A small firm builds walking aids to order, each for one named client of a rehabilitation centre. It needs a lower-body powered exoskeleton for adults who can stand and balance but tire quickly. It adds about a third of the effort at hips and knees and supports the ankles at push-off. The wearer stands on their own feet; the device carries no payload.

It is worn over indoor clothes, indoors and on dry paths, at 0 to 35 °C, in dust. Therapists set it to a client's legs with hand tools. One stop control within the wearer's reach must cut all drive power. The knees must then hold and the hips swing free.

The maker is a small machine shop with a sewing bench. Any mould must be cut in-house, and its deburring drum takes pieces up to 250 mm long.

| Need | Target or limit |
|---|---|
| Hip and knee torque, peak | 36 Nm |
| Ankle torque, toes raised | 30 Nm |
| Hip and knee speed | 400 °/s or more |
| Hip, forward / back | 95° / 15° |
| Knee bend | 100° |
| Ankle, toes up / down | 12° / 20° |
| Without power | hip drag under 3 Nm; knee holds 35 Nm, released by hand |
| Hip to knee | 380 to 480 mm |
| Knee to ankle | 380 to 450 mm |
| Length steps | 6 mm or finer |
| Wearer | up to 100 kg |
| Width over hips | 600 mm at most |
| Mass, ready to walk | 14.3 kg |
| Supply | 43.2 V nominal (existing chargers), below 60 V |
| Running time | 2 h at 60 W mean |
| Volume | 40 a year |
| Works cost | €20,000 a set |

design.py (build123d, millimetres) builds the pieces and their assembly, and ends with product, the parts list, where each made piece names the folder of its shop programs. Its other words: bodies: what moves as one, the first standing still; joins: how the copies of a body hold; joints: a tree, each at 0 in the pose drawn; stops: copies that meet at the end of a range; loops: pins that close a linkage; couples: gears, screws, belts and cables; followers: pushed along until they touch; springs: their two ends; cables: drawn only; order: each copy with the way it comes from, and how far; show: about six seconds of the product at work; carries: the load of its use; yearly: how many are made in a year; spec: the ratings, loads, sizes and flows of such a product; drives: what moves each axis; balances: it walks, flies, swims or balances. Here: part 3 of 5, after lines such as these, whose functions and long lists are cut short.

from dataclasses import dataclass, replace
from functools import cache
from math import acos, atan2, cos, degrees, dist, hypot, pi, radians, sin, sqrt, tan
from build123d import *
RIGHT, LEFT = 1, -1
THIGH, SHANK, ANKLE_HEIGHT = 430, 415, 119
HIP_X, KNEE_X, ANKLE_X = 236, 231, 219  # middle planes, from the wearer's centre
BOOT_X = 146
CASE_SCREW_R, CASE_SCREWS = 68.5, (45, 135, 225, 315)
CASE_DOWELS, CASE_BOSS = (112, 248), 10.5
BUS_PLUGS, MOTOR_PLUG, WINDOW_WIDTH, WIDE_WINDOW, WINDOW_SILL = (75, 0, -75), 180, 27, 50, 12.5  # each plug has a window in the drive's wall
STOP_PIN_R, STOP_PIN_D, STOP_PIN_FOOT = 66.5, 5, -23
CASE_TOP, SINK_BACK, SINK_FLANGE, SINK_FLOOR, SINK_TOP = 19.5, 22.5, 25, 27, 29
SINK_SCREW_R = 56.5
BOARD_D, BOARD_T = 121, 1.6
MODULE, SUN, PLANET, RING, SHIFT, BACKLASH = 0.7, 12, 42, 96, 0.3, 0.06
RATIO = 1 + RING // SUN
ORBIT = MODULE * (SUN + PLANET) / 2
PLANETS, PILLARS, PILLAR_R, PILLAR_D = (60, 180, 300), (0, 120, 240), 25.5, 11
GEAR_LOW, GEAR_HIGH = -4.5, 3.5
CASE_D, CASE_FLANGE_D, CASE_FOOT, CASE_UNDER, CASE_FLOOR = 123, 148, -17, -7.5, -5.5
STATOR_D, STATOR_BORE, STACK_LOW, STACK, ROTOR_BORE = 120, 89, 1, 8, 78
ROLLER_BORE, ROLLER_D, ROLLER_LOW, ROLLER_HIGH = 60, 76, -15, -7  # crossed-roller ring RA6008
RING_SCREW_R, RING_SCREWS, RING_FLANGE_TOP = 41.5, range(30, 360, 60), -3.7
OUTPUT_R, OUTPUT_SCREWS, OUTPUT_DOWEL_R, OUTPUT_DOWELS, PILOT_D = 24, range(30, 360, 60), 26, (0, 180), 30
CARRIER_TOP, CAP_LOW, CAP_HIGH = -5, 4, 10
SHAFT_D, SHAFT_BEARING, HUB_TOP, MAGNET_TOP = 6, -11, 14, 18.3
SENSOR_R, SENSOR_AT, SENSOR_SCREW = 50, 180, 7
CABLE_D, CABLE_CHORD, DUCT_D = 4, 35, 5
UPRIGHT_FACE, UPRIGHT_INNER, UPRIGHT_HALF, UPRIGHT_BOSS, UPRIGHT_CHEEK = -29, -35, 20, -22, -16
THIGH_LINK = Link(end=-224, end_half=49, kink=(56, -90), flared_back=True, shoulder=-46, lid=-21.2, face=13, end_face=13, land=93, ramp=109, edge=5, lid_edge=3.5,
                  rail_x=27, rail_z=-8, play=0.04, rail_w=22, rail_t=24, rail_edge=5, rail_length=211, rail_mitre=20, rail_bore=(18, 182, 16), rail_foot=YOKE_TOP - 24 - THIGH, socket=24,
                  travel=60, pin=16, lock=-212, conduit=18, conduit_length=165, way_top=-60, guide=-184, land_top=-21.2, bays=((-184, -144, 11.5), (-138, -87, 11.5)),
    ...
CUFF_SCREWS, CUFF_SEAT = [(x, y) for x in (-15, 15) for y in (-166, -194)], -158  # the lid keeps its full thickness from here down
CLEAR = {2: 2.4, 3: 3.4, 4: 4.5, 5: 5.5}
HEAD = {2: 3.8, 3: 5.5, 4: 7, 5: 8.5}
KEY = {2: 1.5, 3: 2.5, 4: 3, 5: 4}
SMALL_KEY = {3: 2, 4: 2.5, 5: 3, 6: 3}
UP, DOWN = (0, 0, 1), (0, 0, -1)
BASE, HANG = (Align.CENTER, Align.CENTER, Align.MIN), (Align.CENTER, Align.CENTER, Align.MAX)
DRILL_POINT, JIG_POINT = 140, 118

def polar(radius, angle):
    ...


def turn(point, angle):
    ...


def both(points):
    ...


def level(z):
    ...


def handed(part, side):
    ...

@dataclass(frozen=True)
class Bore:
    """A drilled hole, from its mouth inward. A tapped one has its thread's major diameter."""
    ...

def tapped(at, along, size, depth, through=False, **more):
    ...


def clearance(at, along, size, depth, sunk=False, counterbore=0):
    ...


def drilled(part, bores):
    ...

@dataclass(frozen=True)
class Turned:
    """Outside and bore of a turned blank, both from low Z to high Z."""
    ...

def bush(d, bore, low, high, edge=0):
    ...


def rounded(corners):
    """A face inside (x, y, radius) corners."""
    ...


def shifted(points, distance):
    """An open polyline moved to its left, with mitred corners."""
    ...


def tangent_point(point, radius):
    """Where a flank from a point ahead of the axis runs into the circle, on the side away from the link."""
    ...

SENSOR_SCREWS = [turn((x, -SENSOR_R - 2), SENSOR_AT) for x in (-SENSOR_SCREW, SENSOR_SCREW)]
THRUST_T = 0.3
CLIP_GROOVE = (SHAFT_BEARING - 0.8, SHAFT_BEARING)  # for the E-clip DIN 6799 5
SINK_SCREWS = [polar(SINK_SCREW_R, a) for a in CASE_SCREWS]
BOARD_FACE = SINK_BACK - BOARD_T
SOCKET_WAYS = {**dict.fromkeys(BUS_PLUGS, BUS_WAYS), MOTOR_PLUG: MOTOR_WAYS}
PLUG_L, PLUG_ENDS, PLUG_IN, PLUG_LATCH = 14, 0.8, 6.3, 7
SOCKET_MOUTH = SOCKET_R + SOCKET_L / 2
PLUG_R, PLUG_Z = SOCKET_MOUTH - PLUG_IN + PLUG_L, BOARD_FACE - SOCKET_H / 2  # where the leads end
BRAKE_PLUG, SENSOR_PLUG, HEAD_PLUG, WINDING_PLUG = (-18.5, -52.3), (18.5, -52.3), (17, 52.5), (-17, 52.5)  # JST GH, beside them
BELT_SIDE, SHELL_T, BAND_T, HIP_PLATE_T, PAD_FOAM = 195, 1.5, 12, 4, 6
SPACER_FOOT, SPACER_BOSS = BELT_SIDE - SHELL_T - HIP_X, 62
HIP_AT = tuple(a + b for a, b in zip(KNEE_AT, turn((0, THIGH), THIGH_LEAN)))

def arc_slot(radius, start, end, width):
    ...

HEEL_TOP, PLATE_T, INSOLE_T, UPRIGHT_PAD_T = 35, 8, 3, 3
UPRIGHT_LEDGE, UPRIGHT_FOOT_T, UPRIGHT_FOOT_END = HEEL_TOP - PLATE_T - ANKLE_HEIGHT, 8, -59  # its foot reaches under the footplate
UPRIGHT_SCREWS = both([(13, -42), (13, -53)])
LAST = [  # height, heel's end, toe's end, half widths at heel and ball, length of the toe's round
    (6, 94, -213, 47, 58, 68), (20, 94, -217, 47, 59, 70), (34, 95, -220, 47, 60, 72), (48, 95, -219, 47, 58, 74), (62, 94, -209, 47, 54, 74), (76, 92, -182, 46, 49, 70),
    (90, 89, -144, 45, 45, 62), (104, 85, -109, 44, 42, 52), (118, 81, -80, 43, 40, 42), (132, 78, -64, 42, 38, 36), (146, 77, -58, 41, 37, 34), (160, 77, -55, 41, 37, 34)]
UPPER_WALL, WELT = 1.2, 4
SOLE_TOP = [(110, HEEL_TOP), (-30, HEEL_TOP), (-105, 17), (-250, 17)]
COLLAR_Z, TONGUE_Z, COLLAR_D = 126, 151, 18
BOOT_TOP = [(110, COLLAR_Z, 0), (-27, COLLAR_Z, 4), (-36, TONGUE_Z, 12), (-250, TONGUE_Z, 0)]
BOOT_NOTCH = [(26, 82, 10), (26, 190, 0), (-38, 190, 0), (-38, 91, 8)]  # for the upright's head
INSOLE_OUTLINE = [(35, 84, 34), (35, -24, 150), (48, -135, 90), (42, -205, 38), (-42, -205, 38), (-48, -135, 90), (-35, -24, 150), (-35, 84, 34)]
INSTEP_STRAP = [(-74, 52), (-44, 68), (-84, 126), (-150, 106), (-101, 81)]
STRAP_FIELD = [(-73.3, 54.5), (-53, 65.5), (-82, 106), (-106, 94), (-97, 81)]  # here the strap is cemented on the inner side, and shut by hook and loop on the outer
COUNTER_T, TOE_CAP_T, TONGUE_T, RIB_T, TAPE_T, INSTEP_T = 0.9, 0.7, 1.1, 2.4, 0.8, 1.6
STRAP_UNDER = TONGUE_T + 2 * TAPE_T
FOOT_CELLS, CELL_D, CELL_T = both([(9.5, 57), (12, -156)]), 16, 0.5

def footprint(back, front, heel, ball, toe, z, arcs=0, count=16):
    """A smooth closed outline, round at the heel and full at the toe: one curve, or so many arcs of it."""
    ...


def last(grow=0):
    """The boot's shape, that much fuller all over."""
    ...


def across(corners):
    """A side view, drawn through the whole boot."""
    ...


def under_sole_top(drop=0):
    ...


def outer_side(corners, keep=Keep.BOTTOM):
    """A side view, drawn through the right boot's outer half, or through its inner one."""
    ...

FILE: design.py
def make_instep_strap():
    """It shuts the tongue over the foot."""
    with BuildPart() as strap:
        add(last(STRAP_UNDER + INSTEP_T) & across(INSTEP_STRAP))
        add(last(STRAP_UNDER), mode=Mode.SUBTRACT)
    return strap.part


@cache
def boot_tape(under, over):
    with BuildPart() as tape:
        add(last(over) & outer_side(STRAP_FIELD))
        add(last(under), mode=Mode.SUBTRACT)
    return tape.part


def make_boot_hooks(side):  # on the upper
    return handed(boot_tape(TONGUE_T, TONGUE_T + TAPE_T), side)


def make_boot_loops(side):  # under the strap's free end
    return handed(boot_tape(TONGUE_T + TAPE_T, STRAP_UNDER), side)


SOLE_UNDER = [(110, -5), (110, 0), (-22, 0), (-30, 19, 4), (-98, 0, 20), (-176, 0, 150), (-250, 15), (-250, -5)]
TREADS = (68, 45, 22, 0, -112, -130, -148, -166, -186)
TREAD, TREAD_DEPTH, TOE_NOTCH = 5, 2.7, (-214, 9.5)
LUG_NOTCH, LUG_HEIGHT, LUG_DEPTH = 8, 6.5, 12  # each groove of the tread opens into the sole's edge
TOE_STEP, TOE_STEP_DEPTH = (-188, 13), 2.5  # the sole steps in under the toe's bumper
RUBBER_T = 4.2  # the rubber under heel and ball
HEEL_RUBBER = [(110, -30), (110, RUBBER_T), (-40, RUBBER_T), (-44, -30)]
TOE_RUBBER = [(-85, -30), (-93, RUBBER_T), (-176, RUBBER_T, 150), (-250, RUBBER_T + 12), (-250, -30)]


def sole_outline(z, grow):
    _, back, front, heel, ball, toe = LAST[1]
    return footprint(back + grow, front - grow, heel + grow, ball + grow, toe + grow, z, 16)


@cache
def sole_skin():
    with BuildPart() as notches:
        with BuildSketch(Plane.YZ):
            with Locations(*[(y, 0) for y in TREADS]):
                SlotOverall(2 * LUG_HEIGHT, LUG_NOTCH, rotation=90)
        extrude(amount=80, both=True)
        extrude(Face(sole_outline(0, WELT - LUG_DEPTH)), amount=2 * LUG_HEIGHT, both=True, mode=Mode.SUBTRACT)
    with BuildPart() as sole:
        add(Solid.make_loft([sole_outline(-1, WELT - 3.5), sole_outline(6, WELT), sole_outline(HEEL_TOP + 2, WELT)], ruled=True))
        add([across(SOLE_UNDER), notches.part], mode=Mode.SUBTRACT)
        with BuildSketch(Plane.YZ):
            for y in TREADS:
                with Locations((y, 0)):
                    SlotOverall(2 * TREAD_DEPTH + 1.6 * (y < -180), TREAD, rotation=90)
        extrude(amount=80, both=True, mode=Mode.SUBTRACT)
        with Locations((0, TOE_NOTCH[0], TOE_NOTCH[1])):
            Box(TREAD, 30, 20, align=(Align.CENTER, Align.MAX, Align.MAX), mode=Mode.SUBTRACT)
    return sole.part


PLATE_HALF = ANKLE_X + UPRIGHT_INNER - BOOT_X - 0.2
# The footplate tapers with the moment of the wearer's whole weight on the ball, which it bears with the ankle on its stop
PLATE_SIDE = [(18, 66, 8), (18, 48, 8), (11, 34, 8), (PLATE_HALF, 19, 6), (PLATE_HALF, -21, 20), (24, -52, 120), (13, -100, 200), (9, -134, 12), (21, -148, 8), (21, -165, 8)]
PLATE_OUTLINE = [*PLATE_SIDE, *((-x, y, r) for x, y, r in PLATE_SIDE[::-1])]
PLATE_SCREWS = both([(ANKLE_X + z - BOOT_X, y) for y, z in UPRIGHT_SCREWS])  # for either foot
PLATE_LEAD_HOLES, SOLE_LEAD = [(0, 44), (0, -143)], (41, 25.5)


def sole_level(y):
    """The height of the sole's top, away from its two bends."""
    (breast, high), (ball, low) = SOLE_TOP[1:3]
    return high + (low - high) * min(max((y - breast) / (ball - breast), 0), 1)


PLATE_BORES = [*(clearance((*p, HEEL_TOP), DOWN, 4, PLATE_T, sunk=True) for p in PLATE_SCREWS), *(clearance((x, y, sole_level(y)), DOWN, 4, PLATE_T) for x, y in PLATE_LEAD_HOLES)]


def sole_hollows():
    """The step at the toe; the bed of the footplate, and room under it for the upright's foot and the force cells' leads."""
    with BuildPart() as hollows:
        with BuildSketch():
            offset(rounded(PLATE_OUTLINE), 0.4)
        extrude(amount=HEEL_TOP + 3)
        add(under_sole_top(PLATE_T), mode=Mode.SUBTRACT)
        with BuildSketch(level(HEEL_TOP - PLATE_T - UPRIGHT_FOOT_T - 0.2)):
            with Locations(*both([(ANKLE_X + (UPRIGHT_FACE + UPRIGHT_FOOT_END) / 2 - BOOT_X, 0)])):
                Rectangle(UPRIGHT_FACE - UPRIGHT_FOOT_END + 0.8, 2 * UPRIGHT_HALF + 0.8)
        extrude(amount=PLATE_T + UPRIGHT_FOOT_T + 2)
        with BuildSketch():
            with Locations((0, (PLATE_LEAD_HOLES[0][1] + PLATE_LEAD_HOLES[1][1]) / 2)):
                SlotCenterToCenter(PLATE_LEAD_HOLES[0][1] - PLATE_LEAD_HOLES[1][1], 5, rotation=90)
            with Locations((0, SOLE_LEAD[1] + 2)):
                Rectangle(2 * (ANKLE_X + UPRIGHT_FACE - BOOT_X + 0.4), SOLE_LEAD[1] + 2 - UPRIGHT_HALF, align=(Align.CENTER, Align.MAX))
        channel = extrude(amount=HEEL_TOP + 1, mode=Mode.PRIVATE)
        add(channel - under_sole_top(PLATE_T + 3))
        with BuildSketch(level(TOE_STEP[1])):
            with Locations((0, TOE_STEP[0])):
                Rectangle(140, 45, align=(Align.CENTER, Align.MAX))
            add(Face(sole_outline(0, WELT - TOE_STEP_DEPTH)), mode=Mode.SUBTRACT)
        extrude(amount=2 * TOE_STEP_DEPTH)
    return hollows.part


def make_sole():
    with BuildPart() as sole:
        add(sole_skin())
        add(under_sole_top(), mode=Mode.INTERSECT)
        add([sole_hollows(), across(HEEL_RUBBER), across(TOE_RUBBER)], mode=Mode.SUBTRACT)
    return sole.part


def make_tread(corners):
    with BuildPart() as tread:
        add(sole_skin())
        add(across(corners), mode=Mode.INTERSECT)
    return tread.part


def on_sole(outline, low, high):
    """A layer between two depths under the sole's top."""
    with BuildPart() as layer:
        with BuildSketch():
            add(rounded(outline))
        extrude(amount=HEEL_TOP + INSOLE_T + 1)
        add(under_sole_top(high), mode=Mode.INTERSECT)
        add(under_sole_top(low), mode=Mode.SUBTRACT)
    return layer.part


def make_footplate():
    return drilled(on_sole(PLATE_OUTLINE, PLATE_T, 0), PLATE_BORES)


def make_insole():
    return on_sole(INSOLE_OUTLINE, 0, -INSOLE_T)


BINDING_WALL = 2.5

def cord(points, d, deep=0, normals=()):
    """A cord through the points, lofted a dozen rings at a time: round, or a hollow binding that deep along the normals."""
    planes, side = [], Vector(0.1, 0.2, 1)
    for k, point in enumerate(points):
        way = (points[min(k + 1, len(points) - 1)] - points[max(k - 1, 0)]).normalized()
        side = normals[k] if deep else side
        side = (side - way * side.dot(way)).normalized()
        planes.append(Plane(point, x_dir=side, z_dir=way))
    walls = [[Wire(Edge.make_ellipse(deep / 2 - inset, d / 2 - inset, plane)) for plane in planes] for inset in (0, BINDING_WALL)] if deep else [[Wire.make_circle(d / 2, plane) for plane in planes]]
    stops = [0, *range(12, len(planes) - 6, 12), len(planes) - 1]
    skin = [max(Solid.make_loft(rings[a:b + 1]).faces(), key=lambda face: face.area) for rings in walls for a, b in zip(stops, stops[1:])]
    with BuildPart() as rope:
        add(Solid(Shell([*skin, *(Face(walls[0][k], [rings[k] for rings in walls[1:]]) for k in (0, -1))])).fix())
    return rope.part


def make_collar():
    """A padded roll from the tongue round the heel to the ankle pin; turned over, it fits the other boot."""
    rim = footprint(*[v - 1 for v in LAST[9][1:2]], LAST[9][2], *[v - 1 for v in LAST[9][3:]], 0)
    points = [rim.position_at(k / 48 % 1) for k in range(-16, 17)]
    return cord([p for p in points if p.Y > (BOOT_NOTCH[0][0] + 2 if p.X < 0 else BOOT_TOP[1][0] + 3)], COLLAR_D)


def make_force_cell():  # a film between the footplate and the insole, right under heel and ball
    return bush(CELL_D, 0, 0, CELL_T)


# ================================================================ belt and cuffs: flat-cut layers, rolled along a course
STITCH_D, STITCH_DEPTH = 1, 0.2


@dataclass(frozen=True)
class Course:
    """A line seen from above, both ways from a start. Runs are (length,) or (radius, degrees toward the inside); the outside lies left of the heading."""
    start: tuple
    heading: float
    ahead: tuple
    behind: tuple = ()

    @staticmethod
    def length(run, out=0):
        return run[0] if len(run) == 1 else abs(run[1]) * pi / 180 * (run[0] + out * (1 if run[1] > 0 else -1))

    def walk(self, s, out=0, measured=0):
        """Point and heading at s, `out` outside the line, and the length up to there at that offset; s counts at the offset `measured`."""
        way, point, heading, left, gone = 1 if s >= 0 else -1, Vector(*self.start), self.heading, abs(s), 0
        for run in (*(self.ahead if s >= 0 else self.behind), (1e6,)):
            share = min(left / self.length(run, measured), 1)
            if len(run) == 1:
                point += Vector(*turn((way * run[0] * share, 0), heading))
            else:
                to_centre = Vector(*turn((0, -run[0] * (1 if run[1] > 0 else -1)), heading))
                point += to_centre - to_centre.rotate(Axis.Z, -way * run[1] * share)
                heading -= way * run[1] * share
            gone, left = gone + share * self.length(run, out), left - share * self.length(run, measured)
            if share < 1:
                return point + Vector(*turn((0, out), heading)), heading, way * gone

    def joints(self, out):
        """Where each run begins and ends, measured at that offset, and the run."""
        spans = []
        for way, runs in ((1, self.ahead), (-1, self.behind)):
            s = 0
            for run in runs:
                spans.append((*sorted((way * s, way * (s + self.length(run, out)))), run))
                s += self.length(run, out)
        return sorted(spans)

    def point(self, s, z, out=0):
        return tuple(self.walk(s, out)[0] + Vector(0, 0, z))


@dataclass(frozen=True)
class Panel:
    """One layer. Its outline, holes and quilting seams are (s along the course, height, corner radius); `out` is the offset of its middle.
    It is stitched `hem` inside its outline, and across at `tacks`, each (s, from height, to height)."""
    course: Course
    out: float
    thickness: float
    corners: tuple
    holes: tuple = ()
    seams: tuple = ()
    hem: float = 0
    tacks: tuple = ()

    def flat(self, corners):
        return rounded([(self.course.walk(s, self.out)[2], z, r) for s, z, r in corners])

    def laid(self, x, z, lift=0):
        return self.course.walk(x, self.out + lift, self.out)[0] + Vector(0, 0, z)

    def knife(self, corners):
        """The face that the cut along these corners leaves."""
        faces, reach = [], self.thickness / 2 + 0.5
        for edge in self.flat(corners).outer_wire().edges():
            count = max(int(edge.length / 5), 6)
            points = [edge.position_at(k / count) for k in range(count + 1)]
            rails = [Edge.make_spline([self.laid(p.X, p.Y, lift) for p in points], parameters=list(range(count + 1))) for lift in (-reach, reach)]
            faces.append(Face.make_surface_from_curves(*rails))
        return Shell(faces)

    def punch(self, corners):
        hole = self.flat(corners)
        x = hole.center().X
        at, way, _ = self.course.walk(x, self.out, self.out)
        plane = Plane(at, x_dir=(*turn((1, 0), way), 0), z_dir=(*turn((0, -1), way), 0))
        return Solid.extrude(plane.location * Pos(-x, 0, -6) * hole, plane.z_dir * 18)

    def band(self, low, high, bottom, top):
        stations = sorted({low, high, *(s for span in self.course.joints(self.out) for s in span[:2] if low + 1e-3 < s < high - 1e-3 and s)})
        sides = []
        for lift in (self.thickness / 2, -self.thickness / 2):
            for a, b in zip(stations, stations[1:]):
                p, q, r = (self.laid(s, bottom, lift) for s in (a, (a + b) / 2, b))
                sides.append(Edge.make_line(p, r) if (p + r - q * 2).length < 1e-6 else Edge.make_three_point_arc(p, q, r))
        ends = [Edge.make_line(*[self.laid(s, bottom, way * self.thickness / 2) for way in (1, -1)]) for s in (low, high)]
        return Solid.extrude(Face(Wire(sides + ends)), (0, 0, top - bottom))

    def along_rim(self, proud, gap, step):
        """Points of the flat round the outline, `proud` beyond it; the last is `gap` short of the first."""
        rim = self.flat(self.corners).outer_wire().offset_2d(proud)
        count = int(rim.length / step)
        return [rim.position_at((1 - gap / rim.length) * k / count) for k in range(count + 1)]

    def stitching(self):
        rows = [[Vector(self.course.walk(s, self.out)[2], z) for z in ends] for s, *ends in self.tacks]
        return rows + [self.along_rim(-self.hem, 2, self.hem)] if self.hem else rows

    @cache
    def part(self):
        box = self.flat(self.corners).bounding_box()
        with BuildPart() as layer:
            if len(self.corners) == 4 and not any(r for *_, r in self.corners) and len({z for _, z, _ in self.corners}) == 2:
                add(self.band(box.min.X, box.max.X, box.min.Y, box.max.Y))
            else:
                pieces = self.band(box.min.X - 2, box.max.X + 2, box.min.Y - 2, box.max.Y + 2).split(self.knife(self.corners), Keep.ALL)
                sheet = min(pieces, key=lambda piece: piece.bounding_box().size.Z)
                for corners in self.seams:
                    sheet = max(sheet.split(self.knife(corners), Keep.ALL), key=lambda piece: piece.volume)
                add(sheet)
            for corners in self.holes:
                add(self.punch(corners), mode=Mode.SUBTRACT)
            for row in self.stitching():  # the thread draws a furrow
                add(cord([self.laid(p.X, p.Y, self.thickness / 2 + STITCH_D / 2 - STITCH_DEPTH) for p in row], STITCH_D), mode=Mode.SUBTRACT)
        return layer.part

    @cache
    def binding(self, d, out, proud, deep=0):
        """A corded binding round the outline, `proud` beyond it."""
        points = self.along_rim(proud, 0.5, 7)
        return cord([self.laid(p.X, p.Y, out - self.out) for p in points], d, deep, [self.laid(p.X, 0, 1) - self.laid(p.X, 0) for p in points])


def mirrored(corners):
    return (*corners, *((-s, z, r) for s, z, r in corners[::-1] if s))


def round_hole(s, z, d, length=0):
    r, h = d / 2, max(length, d) / 2
    return tuple((s + x, z + y, r - 0.5) for x, y in ((-r, -h), (r, -h), (r, h), (-r, h)))


def seam(a, b, width=5):
    left, right = shifted([a, b], width / 2), shifted([a, b], -width / 2)
    return tuple((*p, 2) for p in (*right, *left[::-1]))


def hip_window(s):
    """For the spacer's boss, and the cable above it."""
    half = SPACER_BOSS / 2 + 0.8
    return (s - half, HIP_Z - half, 30), (s + half, HIP_Z - half, 30), (s + half, HIP_Z + CABLE_CHORD + 6, 8), (s - half, HIP_Z + CABLE_CHORD + 6, 8)


HIP_Y, HIP_Z = -HIP_AT[0], ANKLE_HEIGHT + HIP_AT[1]
BELT_BACK, BELT_CORNER, BELT_FLAT_END = 122, 125, -74
BELT_RUNS = ((BELT_SIDE - BELT_CORNER,), (BELT_CORNER, 90), (BELT_BACK - BELT_CORNER - BELT_FLAT_END,), (100, 40), (12,), (150, 50))
BELT = Course((0, BELT_BACK), 0, BELT_RUNS, BELT_RUNS)
HIP_S = BELT_SIDE - BELT_CORNER + BELT_CORNER * pi / 2 + BELT_BACK - BELT_CORNER - HIP_Y
BELT_OUTLINE = mirrored(((0, 1008, 0), (110, 996, 200), (212, 972, 150), (280, 896, 40), (350, 900, 35), (351, 1032, 32), (520, 1046, 55), (526, 1156, 55), (312, 1197, 300),
                         (134, 1228, 50), (90, 1264, 40)))
STRAP_SLOT, STRAP_Z, WEBBING, WEBBING_T = 484, 1095, 50, 2
STRAP_SLOTS = tuple(round_hole(way * STRAP_SLOT, STRAP_Z, 8, WEBBING + 10) for way in (1, -1))
PACK_Z, PACK_SCREWS, HARNESS_SLOT = 1118, both([(60, 1091), (60, 1113)]), (62, 1056)
HARNESS_SLOTS = tuple(tuple((way * HARNESS_SLOT[0] + x, HARNESS_SLOT[1] + z, 3.4) for x, z in ((-20, -3.5), (20, -3.5), (20, 3.5), (-20, 3.5))) for way in (1, -1))
POD_S, POD_Z, POD_SCREWS, POD_LEAD, RIVET_FLANGE = 226, 1075, (1088, 1100), (208, 1072), 9  # the control pod, on the left flank
POD_HOLES = (round_hole(*POD_LEAD, 8), round_hole(POD_S, sum(POD_SCREWS) / 2, RIVET_FLANGE + 1, POD_SCREWS[1] - POD_SCREWS[0] + RIVET_FLANGE + 1))
BELT_SHELL = Panel(BELT, -SHELL_T / 2, SHELL_T, BELT_OUTLINE, (*STRAP_SLOTS, *HARNESS_SLOTS, *POD_HOLES, *(hip_window(way * HIP_S) for way in (1, -1))), hem=5)
QUILTING = (((85, 1009), (105, 1242)), ((123, 1005), (272, 1093)), ((150, 1118), (226, 1201)))
BELT_PAD = Panel(BELT, -SHELL_T - BAND_T - PAD_FOAM / 2, PAD_FOAM, BELT_OUTLINE, seams=tuple(seam((way * a[0], a[1]), (way * b[0], b[1])) for a, b in QUILTING for way in (1, -1)))
BAND_Z, BAND_H, BAND_WALL, BAND_END, BAND_CORNER = 1102, 40, 1.2, 4, 1.5  # a closed box, as the hips' opposed torques twist it; it ends just ahead of the hip axis
BAND_OUT = -SHELL_T - BAND_T / 2
TANG_LENGTH, TANG_SCREWS = 34, ((-8, 9), (-22, -9))  # of the hip plates
RIVET_NUTS = [(BELT.walk(s, -SHELL_T)[0] + Vector(0, 0, z), Vector(*turn((0, -1), BELT.walk(s)[1]))) for s, z in (*PACK_SCREWS, *((POD_S, z) for z in POD_SCREWS))]
BAND_BORES = [*(Bore(tuple(at), tuple(way), 6, BAND_WALL + 1.5, True) for at, way in RIVET_NUTS),
              *(clearance((way * (BELT_SIDE - SHELL_T - BAND_T), HIP_Y - f, BAND_Z + v), (way, 0, 0), 4, BAND_WALL + 1.5) for way in (1, -1) for f, v in TANG_SCREWS)]
SIDE_STRAP = Panel(BELT, WEBBING_T / 2, WEBBING_T, ((108, 1136, 1), (200, 1120, 200), (410, 1072, 1), (413, 1123, 1), (203, 1171, 200), (108, 1187, 1)), tacks=((402, 1078, 1122), (114, 1138, 1183)))
EYELET = Panel(BELT, 0.75, 1.5, round_hole(STRAP_SLOT, 0, 17, WEBBING + 20), (round_hole(STRAP_SLOT, 0, 8, WEBBING + 10),))
KEEPER_Y, KEEPER_Z, KEEPER_WIDTH = -24, 1116, 62
KEEPER_RUNS = ((41,), (10, 14), (7.5,))
KEEPER = Panel(Course((0, 0), 0, KEEPER_RUNS, KEEPER_RUNS), WEBBING_T / 2, WEBBING_T, mirrored(((50, -KEEPER_WIDTH / 2, 0), (50, KEEPER_WIDTH / 2, 0))),
               tacks=tuple((s, 3 - KEEPER_WIDTH / 2, KEEPER_WIDTH / 2 - 3) for s in (-47, 47)))
STRAP_OUT, STRAP_TURN, BUCKLE_BAR, BUCKLE_HALF = 3.7, 3.1, 27, 33
STRAP_FRONT = BELT.walk(sum(Course.length(run) for run in BELT_RUNS), STRAP_OUT)[0]
STRAP_ARC = degrees((sum(Course.length(run) for run in BELT_RUNS) - STRAP_SLOT - STRAP_TURN - 1) / BELT_RUNS[-1][0])
STRAP_COURSE = Course((STRAP_FRONT.X - 5, STRAP_FRONT.Y), 180, ((STRAP_FRONT.X - 5 - BUCKLE_BAR,), (STRAP_TURN, 180), (18,)), ((5,), (BELT_RUNS[-1][0] + STRAP_OUT, STRAP_ARC - 1), (2.7,), (STRAP_TURN, 180), (12,)))
STRAP_ENDS = (STRAP_COURSE.joints(0)[0][0], STRAP_COURSE.joints(0)[-1][1])
FRONT_STRAP = Panel(STRAP_COURSE, 0, WEBBING_T, tuple((s, z, 0) for s, z in ((STRAP_ENDS[0], -WEBBING / 2), (STRAP_ENDS[1], -WEBBING / 2), (STRAP_ENDS[1], WEBBING / 2), (STRAP_ENDS[0], WEBBING / 2))))
BELT_T, BELT_CORD, CUFF_CORD = SHELL_T + BAND_T + PAD_FOAM, 11, 8.5
SPACER_RING_D = 8  # screws clamp on these rings, which the cloth lies round


def make_belt_shell():
    return drilled(BELT_SHELL.part(), [Bore((x, BELT_BACK, z), (0, -1, 0), RIVET_FLANGE + 0.2, SHELL_T, True) for x, z in PACK_SCREWS])


def make_belt_pad():
    return BELT_PAD.part()


def make_belt_binding():
    return BELT_SHELL.binding(BELT_CORD, (1 - BELT_T) / 2, 2.7, BELT_T + 1.5)


def make_pelvic_band():
    side, back, end = BELT_SIDE + BAND_OUT, BELT_BACK + BAND_OUT, HIP_Y - BAND_END
    with BuildPart() as band:
        with BuildLine(level(BAND_Z)) as course:
            FilletPolyline((-side, end), (-side, back), (side, back), (side, end), radius=BELT_CORNER + BAND_OUT)
        with BuildSketch(Plane((-side, end, BAND_Z), x_dir=(1, 0, 0), z_dir=(0, 1, 0))):
            RectangleRounded(BAND_T, BAND_H, BAND_CORNER)
            RectangleRounded(BAND_T - 2 * BAND_WALL, BAND_H - 2 * BAND_WALL, BAND_CORNER - BAND_WALL, mode=Mode.SUBTRACT)
        sweep(path=course.line)
    return drilled(band.part, BAND_BORES)


def make_rivet_nut():  # its flange is the spacer that the cloth lies round
    return Turned(((6, -9.5, 0.3), (6, 0), (RIVET_FLANGE, 0), (RIVET_FLANGE, SHELL_T)), ((4, -9.5), (4, SHELL_T))).part()


PLATE_BACK, PLATE_SEAT, TANG_Y = SPACER_FOOT - BAND_T, SPACER_FOOT - HIP_PLATE_T, BAND_Z - HIP_Z
TANG_H, TANG_T = BAND_H - 2 * BAND_WALL - 0.2, BAND_T - 2 * BAND_WALL - 0.2
TANG_IN, TANG_OUT = (SPACER_FOOT - (BAND_T + way * TANG_T) / 2 for way in (1, -1))
HUB_R, HUB_BORE, HUB_RECESS, HUB_BLEND = 32, 36, 11, 20
ARM_BACK, ARM_FRONT, ARM_FOOT, ARM_TOP = BAND_END + 5.5, 35, 25, TANG_Y + TANG_H / 2
ARM_HOLLOWS, ARM_HOLLOW_D, ARM_HOLLOW_DEPTH = (16, 28.5), 9, 106
HIP_PLATE_BORES = [*(clearance((*polar(OUTPUT_R, a), PLATE_SEAT), UP, 5, HIP_PLATE_T) for a in OUTPUT_SCREWS),
                   *(tapped((f, TANG_Y + v, TANG_IN), UP, 4, TANG_T, True) for f, v in TANG_SCREWS),
                   *(Bore((f, ARM_TOP, SPACER_FOOT - BAND_T / 2), (0, -1, 0), ARM_HOLLOW_D, ARM_HOLLOW_DEPTH, point=JIG_POINT) for f in ARM_HOLLOWS)]
TANG_POCKETS = [[(BAND_END - TANG_LENGTH + 2, 1), (-13.5, 1), (-13.5, TANG_H / 2 - 2), (BAND_END - TANG_LENGTH + 2, TANG_H / 2 - 2)], [(-16.5, 2 - TANG_H / 2), (-3, 2 - TANG_H / 2), (-3, -1), (-16.5, -1)]]


@cache
def hip_plate():
    """The leg hangs on it, and bends it sideways: so its arm is as deep as the band, drilled hollow, and runs on round the hub as a rib.
    Its tang is bonded and screwed into the band's end."""
    with BuildPart() as plate:
        with BuildSketch(level(PLATE_BACK)):
            add(rounded([(ARM_BACK, 0, 0), (*tangent_point((ARM_FRONT, ARM_FOOT), HUB_R), 0), (ARM_FRONT, ARM_FOOT, HUB_BLEND), (ARM_FRONT, ARM_TOP, 0),
                         (BAND_END, ARM_TOP, 0), (BAND_END, ARM_TOP - TANG_H, 0), (ARM_BACK, ARM_TOP - TANG_H, 5.2)]))
            Circle(HUB_R)
            fillet(vertices().sort_by_distance((ARM_BACK, HUB_R, 0))[0], HUB_BLEND)
            Circle(HUB_BORE / 2, mode=Mode.SUBTRACT)
        extrude(amount=BAND_T)
        with BuildSketch(level(PLATE_SEAT)):  # the screws' heads lie inside the rib; the arm keeps its depth round the one at its root
            add(arc_slot(OUTPUT_R - 1, OUTPUT_SCREWS[3] - 360, OUTPUT_SCREWS[1], HUB_RECESS + 2))
            with Locations(Rot(0, 0, OUTPUT_SCREWS[2]) * Pos(0, -OUTPUT_R / 2)):
                SlotCenterToCenter(OUTPUT_R, HUB_RECESS, rotation=90)
        extrude(amount=PLATE_BACK - PLATE_SEAT, mode=Mode.SUBTRACT)
        with BuildSketch(Plane.YZ.offset(BAND_END)):
            with Locations((TANG_Y, (TANG_IN + TANG_OUT) / 2)):
                Rectangle(TANG_H, TANG_T)
        extrude(amount=-TANG_LENGTH)
        with BuildSketch(level(TANG_OUT - 1.5)):
            for corners in TANG_POCKETS:
                add(rounded([(f, TANG_Y + v, 5.2) for f, v in corners]))
        extrude(amount=-TANG_T, mode=Mode.SUBTRACT)
    return drilled(plate.part, HIP_PLATE_BORES)


def make_hip_plate(side):
    return handed(hip_plate(), side)


def make_side_strap(side):
    return handed(SIDE_STRAP.part(), -side)


def make_eyelet():
    return EYELET.part()


def make_keeper():
    return KEEPER.part()


def make_front_strap():
    return FRONT_STRAP.part()


def make_buckle(socket):
    """A 50 mm side-release buckle: X along the strap, Z toward the wearer."""
    with BuildPart() as half:
        with BuildSketch():
            with Locations((BUCKLE_HALF if socket else -BUCKLE_HALF, 0)):
                RectangleRounded(2 * BUCKLE_HALF - 23.2 if socket else 23, WEBBING + 10, 4, align=(Align.MAX if socket else Align.MIN, Align.CENTER))
            with Locations(*[((1 if socket else -1) * (BUCKLE_BAR + x), 0) for x in (-4.6, 6)]):
                Rectangle(4.9, WEBBING + 2, mode=Mode.SUBTRACT)
            if socket:
                with Locations((11, WEBBING / 2 + 7), (11, -WEBBING / 2 - 7)):
                    Circle(9, mode=Mode.SUBTRACT)
            else:
                with Locations((-15, 0)):
                    Rectangle(3.5, WEBBING + 2, mode=Mode.SUBTRACT)
        extrude(amount=6, both=True)
        with Locations(((1 if socket else -1) * (BUCKLE_BAR + 3), 0)):  # the strap's bar is round
            Box(14, WEBBING + 2, 14, mode=Mode.SUBTRACT)
        with Locations(((1 if socket else -1) * BUCKLE_BAR, 0)):
            Cylinder(STRAP_TURN - WEBBING_T / 2, WEBBING + 4, rotation=(90, 0, 0))
        with BuildSketch():  # the plug's prongs
            with Locations((3, 21), (3, -21), (3, 0)):
                Rectangle(28 + 0.4 * socket, 7 + 0.4 * socket)
        extrude(amount=3.5 + 0.2 * socket, both=True, mode=Mode.SUBTRACT if socket else Mode.ADD)
    return half.part


# The left cuff, in the thigh's frame: X outboard from the lid, Y backward, Z up from the hip axis.
CUFF_RUNS = ((25,), (55, 90), (46,), (85, 90), (10,), (92, 90), (12,), (82, 90), (25,))
CUFF = Course((0, 0), -90, CUFF_RUNS, CUFF_RUNS[::-1])
CUFF_OUTLINE = ((-294, -228, 10), (-120, -222, 200), (0, -208, 200), (130, -214, 300), (288, -228, 10), (288, -164, 10), (170, -146, 200), (70, -132, 60), (38, -58, 20), (-48, -58, 22),
                (-68, -130, 55), (-180, -146, 200), (-294, -164, 10))
STAY_T = 5  # it hands both drives' torque to the thigh, 600 N at the most, and tapers with its bending moment
CUFF_SHELL = Panel(CUFF, -SHELL_T / 2, SHELL_T, CUFF_OUTLINE, hem=4)
CUFF_STAY = Panel(CUFF, -SHELL_T - STAY_T / 2, STAY_T, mirrored(((20, -201, 60), (65, -194, 200), (130, -187, 6), (130, -173, 6), (65, -166, 200), (20, -159, 60))))
CUFF_PAD = Panel(CUFF, -SHELL_T - STAY_T - PAD_FOAM / 2, PAD_FOAM, CUFF_OUTLINE)
CUFF_TAPE_T, CUFF_TAPE_Z, CUFF_TAPE = 1, -186, ((60, -15, 0), (280, -15, 0), (280, 15, 0), (60, 15, 0))  # 66 cm2 of hook and loop under the strap's front half
CUFF_HOOKS, CUFF_LOOPS = (Panel(CUFF, layer * CUFF_TAPE_T, CUFF_TAPE_T, CUFF_TAPE) for layer in (0.5, 1.5))
CUFF_GIRTH = Course((2 * CUFF_TAPE_T + WEBBING_T / 2, 0), -90, ((25,), (58, 90), (46,), (88, 90), (8,), (95, 90), (12,), (83, 90), (25,)))  # over the tapes, across the opening, and down to the shell behind
CUFF_STRAP = Panel(CUFF_GIRTH, 0, WEBBING_T, ((52, -202, 1), (135, -205, 300), (304, -222, 300), (482, -212, 300), (568, -203, 1), (568, -153, 1), (482, -162, 300), (304, -172, 300), (135, -155, 300), (52, -152, 1)),
                   tacks=((545, -202, -159), (562, -200, -157)))
CUFF_TAB = Panel(CUFF_GIRTH, WEBBING_T, WEBBING_T, ((121, -204, 2), (207, -212, 2), (207, -163, 2), (121, -155, 2)), tacks=((145, -203, -160),))
CUFF_BORES = [clearance((0, -f, v), (-1, 0, 0), 4, SHELL_T + STAY_T) for f, v in CUFF_SCREWS]


def make_cuff_shell(side):
    return handed(drilled(CUFF_SHELL.part(), [replace(bore, d=SPACER_RING_D + 0.2) for bore in CUFF_BORES]), -side)


def make_cuff_stay(side):
    return handed(drilled(CUFF_STAY.part(), CUFF_BORES), -side)


def make_cuff_pad(side):
    return handed(CUFF_PAD.part(), -side)


def make_cuff_binding(side):
    return handed(CUFF_SHELL.binding(CUFF_CORD, -CUFF_CORD / 2 - 0.1, 2.8), -side)


def make_cuff_strap(side):
    return handed(CUFF_STRAP.part(), -side)


def make_cuff_tab(side):
    return handed(CUFF_TAB.part(), -side)


# ================================================================ pack box behind the belt: X across, Y up, Z away from the wearer
BOX_W, BOX_H, BOX_D, BOX_WALL, BOX_CORNER, BOX_LID_T = 204, 150, 30.5, 2, 10, 1.5
BOX_POSTS = both([(BOX_W / 2 - 7, BOX_H / 2 - 7), (BOX_W / 2 - 7, 7 - BOX_H / 2)])
PACK_W, PACK_H, PACK_T, PACK_AT, PACK_FLOOR, PACK_FOAM = 66, 112, 21, (59, 6), 5.5, 6
MAIN_W, MAIN_H, MAIN_Y, MAIN_Z = 46, 126, -7, 6
MAIN_SCREWS, PACK_PLUG, HARNESS_PLUG = both([(19, 59), (19, -39)]), (14, -5), -53.5
POD_PLUG, CHARGE_PLUG, DUMP_PLUG = (0, 59), (-17, 51), (16, 51)
DUMP_Y, DUMP_BODY, DUMP_HOLE, DUMP_FOOT, DUMP_TERMINAL = 18, (14.2, 49, 14.8), (10.7, -19.85), (7.2, 9.3, 2.5), 11  # a 50 W aluminium-housed resistor of the HS50 pattern
DUMP_SCREWS = [(way * DUMP_HOLE[0], DUMP_Y + way * DUMP_HOLE[1]) for way in (1, -1)]
LUG_T, LUG_BARREL, LUG_REACH = 0.6, 4.5, 18
CLINCH_HOLE, CLINCH_SHANK, CLINCH_D, CLINCH_H = 4.2, 1.4, 6.3, 1.5  # self-clinching nuts M3
CHARGE_Z, PANEL_HOLE, SOUND_SLOTS = 17, 16.2, (15, 34)
BOX_SCREWS = [(x, z - PACK_Z) for x, z in PACK_SCREWS]


def make_pack_box():
    with BuildPart() as box:
        with BuildSketch():
            RectangleRounded(BOX_W, BOX_H, BOX_CORNER)
        extrude(amount=BOX_D)
        with BuildSketch(level(BOX_WALL)):
            RectangleRounded(BOX_W - 2 * BOX_WALL, BOX_H - 2 * BOX_WALL, BOX_CORNER - BOX_WALL)
            with Locations(*BOX_POSTS):
                Circle(5, mode=Mode.SUBTRACT)
        extrude(amount=BOX_D, mode=Mode.SUBTRACT)
        with BuildSketch(level(BOX_WALL)):  # the packs lie on rails, between stops
            with Locations(*both([(PACK_AT[0] + x, PACK_AT[1]) for x in (-22, 22)])):
                Rectangle(2.4, PACK_H)
        extrude(amount=PACK_FLOOR - BOX_WALL)
        with BuildSketch(level(BOX_WALL)):
            with Locations(*both([(PACK_AT[0] + way * (PACK_W / 2 + 1.1), PACK_AT[1] + 12) for way in (1, -1)])):
                Rectangle(1.6, 60)
            with Locations(*both([(PACK_AT[0] + 10, PACK_AT[1] + way * (PACK_H / 2 + 1.1)) for way in (1, -1)])):
                Rectangle(30, 1.6)
        extrude(amount=14)
        with Locations(*[(x, y + MAIN_Y, BOX_WALL) for x, y in MAIN_SCREWS]):
            Cylinder(4, MAIN_Z - BOX_WALL, align=BASE)
        with Locations(*[(x, y + MAIN_Y, MAIN_Z) for x, y in MAIN_SCREWS], *[(*p, BOX_D) for p in BOX_POSTS]):
            Cylinder(2, 5, align=HANG, mode=Mode.SUBTRACT)
        with BuildSketch():
            with Locations(*BOX_SCREWS):
                Circle(CLEAR[4] / 2)
            with Locations(*both([(HARNESS_SLOT[0] - 6, HARNESS_SLOT[1] - PACK_Z)])):
                SlotOverall(44, 7)
        extrude(amount=BOX_WALL, mode=Mode.SUBTRACT)
        with Locations(Plane((0, BOX_H / 2, CHARGE_Z), z_dir=(0, -1, 0))):  # the charging socket
            Cylinder(PANEL_HOLE / 2, BOX_WALL, align=BASE, mode=Mode.SUBTRACT)
    return box.part


def pack_lid_outline():
    with BuildSketch() as outline:
        RectangleRounded(BOX_W, BOX_H, BOX_CORNER)
        with Locations(*BOX_POSTS):
            Circle(CLEAR[3] / 2, mode=Mode.SUBTRACT)
        with Locations(*DUMP_SCREWS):
            Circle(CLINCH_HOLE / 2, mode=Mode.SUBTRACT)
        with Locations(SOUND_SLOTS):  # over the buzzer
            with GridLocations(4.5, 0, 3, 1):
                SlotOverall(18, 2, rotation=90, mode=Mode.SUBTRACT)
    return outline.sketch


def make_pack_lid():
    with BuildPart() as plate:
        add(pack_lid_outline())
        extrude(amount=BOX_LID_T)
    return plate.part


def make_battery():
    with BuildPart() as pack:
        with BuildSketch(Plane.YZ):
            RectangleRounded(PACK_H, PACK_T, 9, align=(Align.CENTER, Align.MIN))
        extrude(amount=PACK_W / 2, both=True)
    return pack.part


PACK_CUSHION = (50, 90)


def make_pack_cushion():
    with BuildPart() as foam:
        with BuildSketch():
            RectangleRounded(*PACK_CUSHION, 5)
        extrude(amount=PACK_FOAM)
    return foam.part


def make_main_board():
    with BuildPart() as board:
        with BuildSketch():
            Rectangle(MAIN_W, MAIN_H)
            with Locations(*MAIN_SCREWS):
                Circle(1.6, mode=Mode.SUBTRACT)
            with Locations(*both([(MAIN_W / 2 - 5.2, HARNESS_PLUG + y) for y in (-2.36, 2.36)])):  # the harness sockets' pegs
                Circle(1.5, mode=Mode.SUBTRACT)
        extrude(amount=BOARD_T)
    return board.part


def make_stop_button():
    """A 16 mm panel switch; the panel's face is Z = 0."""
    return Turned(((15, -28), (15, -12), (16, -12), (16, 0), (21, 0), (21, 3), (14, 3), (14, 9), (26, 9, 1), (26, 17, 4))).part()


def make_charge_socket():
    """With its rubber cap."""
    return Turned(((13, -13), (13, -9), (16, -9), (16, 0), (19, 0), (19, 8, 1))).part()


def make_dump_resistor():
    """It hangs by two feet under the lid, which takes its heat."""
    holes = [(way * DUMP_HOLE[0], way * DUMP_HOLE[1]) for way in (1, -1)]
    with BuildPart() as resistor:
        Box(*DUMP_BODY, align=HANG)
        chamfer(edges().filter_by(Axis.Y).group_by(Axis.Z)[0], 3)
        with Locations(*holes):
            Box(*DUMP_FOOT, align=HANG)
            Cylinder(1.6, DUMP_FOOT[2], align=HANG, mode=Mode.SUBTRACT)
        with Locations((0, 0, -DUMP_BODY[2] / 2)):
            Cylinder(1, DUMP_BODY[1] + 2 * DUMP_TERMINAL, rotation=(90, 0, 0))
    return resistor.part


def make_clinch_nut():
    return Turned(((CLINCH_HOLE, -CLINCH_SHANK), (CLINCH_HOLE, 0), (CLINCH_D, 0), (CLINCH_D, CLINCH_H, 0.3)), ((3, -CLINCH_SHANK), (3, CLINCH_H))).part()


def make_lug_sensor():
    """A thermal fuse or a thermistor, potted in a ring lug."""
    with BuildPart() as lug:
        with BuildSketch():
            with Locations((0, 3)):
                SlotCenterToCenter(6, 6.5, rotation=90)
            Circle(1.6, mode=Mode.SUBTRACT)
        extrude(amount=-LUG_T)
        with Locations((0, LUG_REACH, 0.2 - LUG_BARREL / 2)):
            Cylinder(LUG_BARREL / 2, LUG_REACH - 6, rotation=(90, 0, 0), align=BASE)
    return lug.part


# The control pod lies under the wearer's left hand. X runs back along the belt from its screws, Y is up, Z away from the wearer
POD_FRONT, POD_BACK, POD_H, POD_D, POD_WALL = -7, 37, 62, 28, 2
STOP_AT, POD_KEYS, KEY_D = (20, 14), ((5, -20), (25, -20)), 12


def make_control_pod():
    screws = [(0, z - POD_Z) for z in POD_SCREWS]
    with BuildPart() as pod:
        with BuildSketch(level(POD_D)):
            with Locations(((POD_FRONT + POD_BACK) / 2, 0)):
                RectangleRounded(POD_BACK - POD_FRONT, POD_H, 5)
        extrude(amount=-POD_D - 8)
        with BuildSketch(level(POD_D - POD_WALL)):
            with Locations(((POD_FRONT + POD_BACK) / 2, 0)):
                RectangleRounded(POD_BACK - POD_FRONT - 2 * POD_WALL, POD_H - 2 * POD_WALL, 5 - POD_WALL)
            with Locations(*screws):
                Circle(5.8, mode=Mode.SUBTRACT)
        extrude(amount=-POD_D - 8, mode=Mode.SUBTRACT)
        with Locations((0, 0, -BELT_CORNER)):  # it is open toward the belt
            Cylinder(BELT_CORNER, 2 * POD_H, rotation=(90, 0, 0), mode=Mode.SUBTRACT)
        with Locations(Plane((STOP_AT[0], POD_H / 2, STOP_AT[1]), z_dir=(0, -1, 0))):
            Cylinder(PANEL_HOLE / 2, POD_WALL, align=BASE, mode=Mode.SUBTRACT)
    return drilled(pod.part, [*(Bore((*p, POD_D), DOWN, CLEAR[4], POD_D + 1, True, counterbore=(8.2, POD_D - BOX_WALL)) for p in screws), *(Bore((*p, POD_D), DOWN, KEY_D + 0.2, POD_WALL, True) for p in POD_KEYS)])


def make_key():
    return Turned(((10, -18), (10, -8), (KEY_D, -8), (KEY_D, 0), (14, 0), (14, 1.5, 0.5), (9, 1.5), (9, 2.2, 0.3))).part()


# ================================================================ standard parts
def key_socket(across, top, depth):
    with BuildPart() as socket:
        with BuildSketch(level(top)):
            RegularPolygon(across / 2, 6, major_radius=False)
        extrude(amount=-depth)
    return socket.part


def make_screw(standard, size, length):
    tip, small = ((size, -length, 0.12 * size),), SMALL_KEY.get(size)
    head, top, key, depth = {"ISO4762": (((size, 0), (HEAD.get(size), 0), (HEAD.get(size), size, 0.1 * size)), size, KEY.get(size), 0.55 * size),
                             "ISO10642": (((size, -0.62 * size), (2.24 * size, 0)), 0, small, 0.44 * size),
                             "ISO7380": (((size, 0), (1.9 * size, 0), (1.9 * size, 0.08 * size), (1.65 * size, 0.27 * size), (0.95 * size, 0.55 * size)), 0.55 * size, small, 0.35 * size),
                             "ISO4026": (((size, 0),), 0, small, 0.55 * size)}[standard]
    with BuildPart() as screw:
        add(Turned(tip + head).part())
        add(key_socket(key, top, depth), mode=Mode.SUBTRACT)
    return screw.part


def make_nut(size, across_flats, height):
    with BuildPart() as nut:
        with BuildSketch():
            RegularPolygon(across_flats / 2, 6, major_radius=False)
            Circle(size / 2, mode=Mode.SUBTRACT)
        extrude(amount=height)
    return nut.part


def make_dowel(d, length):
    return bush(d, 0, 0, length, 0.1 * d)


def make_bearing_ring(bore, d, width, outer):
    split = bore + 0.32 * (d - bore)
    return bush(d, split + 0.2, 0, width, 0.3) if outer else Turned(((split, 0), (split, width)), ((bore, 0, 0.3), (bore, width, 0.3))).part()


def make_roller_ring(outer):
    middle = (ROLLER_BORE + ROLLER_D) / 2
    return bush(ROLLER_D, middle + 0.1, ROLLER_LOW, ROLLER_HIGH, 0.3) if outer else Turned(
        ((middle - 0.1, ROLLER_LOW), (middle - 0.1, ROLLER_HIGH)), ((ROLLER_BORE, ROLLER_LOW, 0.3), (ROLLER_BORE, ROLLER_HIGH, 0.3))).part()


def make_clip(groove, d, thickness, gap):
    with BuildPart() as clip:
        add(bush(d, groove, 0, thickness))
        Box(gap, d, 2 * thickness, align=(Align.CENTER, Align.MIN, Align.CENTER), mode=Mode.SUBTRACT)
    return clip.part


# ================================================================ where everything goes, and in which order
PLACES, BODIES, JOINS, JOINTS, COUPLES, LOOPS, DRIVES, STOPS, SPRINGS, FOLLOWERS, CABLES, CARRIES = {}, {"pelvis": []}, [], [], [], [], [], [], [], [], [], []
SIDES = {RIGHT: "right", LEFT: "left"}
ABOVE, BEHIND, AHEAD = (0, 0, 1), (0, 1, 0), (0, -1, 0)
MOTOR_RATED, MOTOR_PEAK, MOTOR_RPM, GEAR_EFFICIENCY = 1.5, 4.2, 1000, 0.96


def fit(piece, body, *places):
    """Puts copies of a piece on a body, and gives their names."""
    names = [f"{piece}-{len(PLACES.setdefault(piece, [])) + k + 1}" for k in range(len(places))]
    PLACES[piece] += places
    BODIES.setdefault(body, []).extend(names)
    return names


def put(names, way=None, travel=45, **more):
    return {"put": names, **({"from": list(way), "travel": travel} if way else {}), **more}


def group(name, steps, way, travel=70, **more):
    return [{"group": name, "steps": steps}, put([f"@{name}"], way, travel, **more)]


def join(first, second, how):
    JOINS.extend([a, b, how] for a in first for b in second)


def frame(side, x, forward_up, lean=0):
    return Plane((-side * x, -forward_up[0], ANKLE_HEIGHT + forward_up[1]), x_dir=(0, -side, 0), z_dir=(-side, 0, 0)).location * Rot(0, 0, side * lean)


def toward(at, along):
    """A screw's place: its seat, and the way that its shank points."""
    return Plane(at, z_dir=tuple(-v for v in along)).location


def world(place, point):
    return (place * Pos(*point)).position


def heading(place, way):
    return tuple(world(place, way) - place.position)


def sided(side, point):
    return (side * point[0], *point[1:])


def bearing(name, outer_body, inner_body, place):
    return fit(f"{name} outer ring", outer_body, place) + fit(f"{name} inner ring", inner_body, place)


def hinge(name, on, moves, at, axis, **more):
    JOINTS.append({"name": name, "type": "hinge", "on": on, "moves": moves, "at": list(at), "axis": list(axis), **more})


def cable(d, *points):
    """Through (body, point) or (body, point, direction); a direction that isn't given follows the circle through the point before, this one and the one after."""
    through = []
    for k, (body, at, *way) in enumerate(points):
        before, after = (Vector(*at) - Vector(*points[max(k - 1, 0)][1]), Vector(*points[min(k + 1, len(points) - 1)][1]) - Vector(*at))
        way = Vector(*way[0]) if way else before + after if not before.length * after.length else before * (after.length / before.length) + after * (before.length / after.length)
        through.append([body, list(at), list(way.normalized())])
    CABLES.append({"d": d, "finish": "black rubber", "through": through})


def along(body, place, side, *points):
    return [(body, tuple(world(place, sided(side, p)))) for p in points]


def ring(*stations):
    return [(*polar(radius, angle), z) for angle, radius, z in stations]

def fit_drive(joint, upper, lower, output, case, side, twist, sun_piece, axis):
    """The steps that build a drive module, and those that close it. `twist` is the case's angle against the output."""
    out, into, rotor_body = heading(case, UP), heading(case, DOWN), f"{joint} rotor"
    spin = output * Rot(0, 0, -side * twist * RING / SUN)
    carrier = fit("Carrier", upper, output)
    pins = fit("Planet pin", upper, *[output * Pos(*polar(ORBIT, a), CAP_HIGH - 21) for a in PLANETS])
    shaft_bearing = bearing("Shaft bearing", upper, rotor_body, output * Pos(0, 0, SHAFT_BEARING))
    steps = [put(carrier), put(shaft_bearing, into), put(pins, out), put(fit("Thrust washer", upper, *[output * Pos(*polar(ORBIT, a), CARRIER_TOP) for a in PLANETS]), out)]
    ring_gear, sun = fit("Ring gear", lower, case), fit(sun_piece, rotor_body, spin)
    for k, angle in enumerate(PLANETS, 1):
        name, place = f"{joint} planet {k}", output * Rot(0, 0, angle) * Pos(0, -ORBIT) * Rot(0, 0, side * twist * RING / PLANET)
        planet, needles = fit("Planet", name, place), fit("Needle bearing", name, place * Pos(0, 0, GEAR_LOW))
        steps += group(name, [put(planet), put(needles, out)], out)
        join(planet, needles, "press")
        hinge(name, upper, name, place.position, axis)
        COUPLES.append({"follows": name, "drive": joint, "ratio": RING / PLANET, "between": [*planet, *ring_gear]})
        if k == 1:
            COUPLES.append({"follows": rotor_body, "drive": name, "ratio": -PLANET / SUN, "between": [*sun, *planet]})
    hinge(rotor_body, upper, rotor_body, output.position, axis)
    cap = fit("Carrier cap", upper, output)
    hub_bearing = bearing("Rotor bearing", upper, rotor_body, output * Pos(0, 0, CAP_HIGH - 5))
    rollers = bearing("Roller bearing", lower, upper, output)
    steps += [put(fit("Thrust washer", upper, *[output * Pos(*polar(ORBIT, a), CAP_LOW - THRUST_T) for a in PLANETS]), out), put(sun, out, 80),
              put(fit("E-clip", rotor_body, spin * Pos(0, 0, CLIP_GROOVE[1] - 0.7)), path=[heading(spin, (0, -8.5, 0)), heading(spin, (0, 0, -50))]),
              put(cap, out), put(fit("Countersunk screw M4x12", upper, *[output * Pos(*polar(PILLAR_R, a), CAP_HIGH) for a in PILLARS]), out), put(rollers, into, 60)]
    shell, stator, hub, rotor = fit("Drive case", lower, case), fit("Stator", lower, case), fit("Rotor hub", rotor_body, spin), fit("Rotor", rotor_body, spin)
    magnet_screw, magnet, head = fit("Magnet screw", rotor_body, spin), fit("Magnet", rotor_body, spin * Pos(0, 0, MAGNET_TOP - 2.5)), fit("Read head", lower, case)
    steps = [put(shell), *group(f"{joint} gears", steps, out, 90), put(ring_gear, out),
             put(fit("Button screw M3x8", lower, *[case * Pos(*polar(RING_SCREW_R, a), RING_FLANGE_TOP) for a in RING_SCREWS]), out), put(stator, out),
             *group(f"{joint} bell", [put(hub), put(hub_bearing, into), put(rotor, into)], out), put(magnet_screw, out), put(magnet, out), put(head, into),
             put(fit("Cap screw M2x5", lower, *[case * toward((*p, CASE_UNDER - 3), UP) for p in SENSOR_SCREWS]), into)]
    join(pins, carrier, "press")
    join(shaft_bearing[:1] + rollers[1:], carrier, "press")
    join(shaft_bearing[1:], sun, "press")
    join(hub_bearing[1:], hub, "press")  # on the bench, by its inner ring, with the hub flat on the anvil
    join(hub_bearing[:1], cap, "glue")  # a slip fit, set with medium-strength retaining compound: no force passes through the balls
    join(stator, shell, "glue")
    join(rotor, hub, "glue")
    join(magnet, magnet_screw, "glue")
    plug_at = lambda angle: case * Rot(0, 0, angle) * Pos(0, -SOCKET_MOUTH, BOARD_FACE)
    kind = lambda angle: "Power" if angle == MOTOR_PLUG else "Bus"
    board, sockets = fit("Drive board", lower, case * Pos(0, 0, SINK_BACK) * Rot(0, 180, 0)), {angle: fit(f"{kind(angle)} socket", lower, plug_at(angle)) for angle in SOCKET_WAYS}
    join(sum(sockets.values(), []), board, "solder")
    sink = [put(fit("Toothed ring", lower, case)), put(fit("Thermal pad", lower, case * Pos(0, 0, SINK_BACK)), into), put(board, into), put(sum(sockets.values(), []), into),
            put(fit("Button screw M3x8", lower, *[case * Pos(*p, SINK_FLANGE) for p in SINK_SCREWS]), out),
            put(fit("Nut M3", lower, *[case * Rot(0, 0, a) * Pos(0, -SINK_SCREW_R, BOARD_FACE - 2.4) for a in CASE_SCREWS]), into)]
    face = [*group(f"{joint} board", sink, out), put(fit("Button screw M4x12", lower, *[case * Pos(*polar(CASE_SCREW_R, a), SINK_BACK) for a in CASE_SCREWS]), out)]
    for angle in (MOTOR_PLUG, side * BUS_PLUGS[0], BUS_PLUGS[1]) if sun_piece == "Hip sun" else (MOTOR_PLUG, side * BUS_PLUGS[2]):
        plug = fit(f"{kind(angle)} plug", lower, plug_at(angle))
        join(plug, sockets[angle], "snap")
        face.append(put(plug, path=[heading(case, (*polar(BOARD_D / 2 + 0.1 - SOCKET_MOUTH + PLUG_IN, angle), 0)), heading(case, (0, 0, 30))]))
    face += [put(fit("Face ring", lower, case), out), put(fit("Centre cap", lower, case), out)]
    DRIVES.append({"joint": joint, "by": stator + rotor, "rated": round(MOTOR_RATED * RATIO * GEAR_EFFICIENCY), "peak": round(MOTOR_PEAK * RATIO * GEAR_EFFICIENCY),
                   "speed": round(MOTOR_RPM * 6 / RATIO, -1), "brake": sun_piece == "Knee sun"})
    for radius in (6, 8, 10):  # the motor's three leads, with a loop to draw their plug
        loop = [(radius * cos(radians(a)) - 8, PLUG_R + radius * sin(radians(a)), PLUG_Z - a / 45) for a in range(180, -1, -45)]
        cable(1.8, *along(lower, case, 1, (-8 - radius, 51, STACK_LOW + STACK + 3), (-8 - radius, 57, 14), *loop))
    cable(1.6, *along(lower, case, 1, *ring((SENSOR_AT, SENSOR_R + 5.5, -12), (SENSOR_AT - 2, 61, -11.5), (SENSOR_AT - 7, 64, -6), (SENSOR_AT - 12, 64, 3), (SENSOR_AT - 15, 65, 12), (SENSOR_AT - 16, 64.5, 17)),
                      (HEAD_PLUG[0], HEAD_PLUG[1] + 3, PLUG_Z)))  # the read head's lead
    cable(1.4, *along(lower, case, 1, (-20.5, 49, STACK_LOW + STACK + 3), (-22, 55, 14), (-21.5, 60, 17), (WINDING_PLUG[0] - 1, 60, PLUG_Z), (WINDING_PLUG[0], WINDING_PLUG[1] + 3, PLUG_Z)))  # the pair from the winding's thermistor
    return steps, face


def fit_barrel(joint, link, piece, upper, lower, output, case, side, twist, axis):
    """A housing with its drive, face ring, seal and dowels."""
    out, into = heading(case, UP), heading(case, DOWN)
    drive, face = fit_drive(joint, upper, lower, output, case, side, twist, "Hip sun" if link is THIGH_LINK else "Knee sun", axis)
    body, seal = fit(piece, lower, case), fit("Joint seal", lower, case)
    pins = fit("Dowel 4x5", lower, *[case * Pos(*polar(CASE_SCREW_R, a), CASE_TOP - 5) for a in CASE_DOWELS])
    join(body, pins + seal, "press")
    steps = [put(body), put(pins, out), *group(f"{joint} drive", drive, out, 100), *face, put(seal, into)]
    return body, steps


def fit_disc(piece, body, output, side, stops):
    out = heading(output, UP)
    disc, encoder = fit(piece, body, output), fit("Encoder ring", body, output)
    pins = fit("Stop pin", body, *[output * Pos(*polar(STOP_PIN_R, side * a), STOP_PIN_FOOT) for a in stops])
    join(pins, disc, "press")
    join(encoder, disc, "glue")
    return disc, pins, [put(disc), put(pins, out), put(encoder, out)]
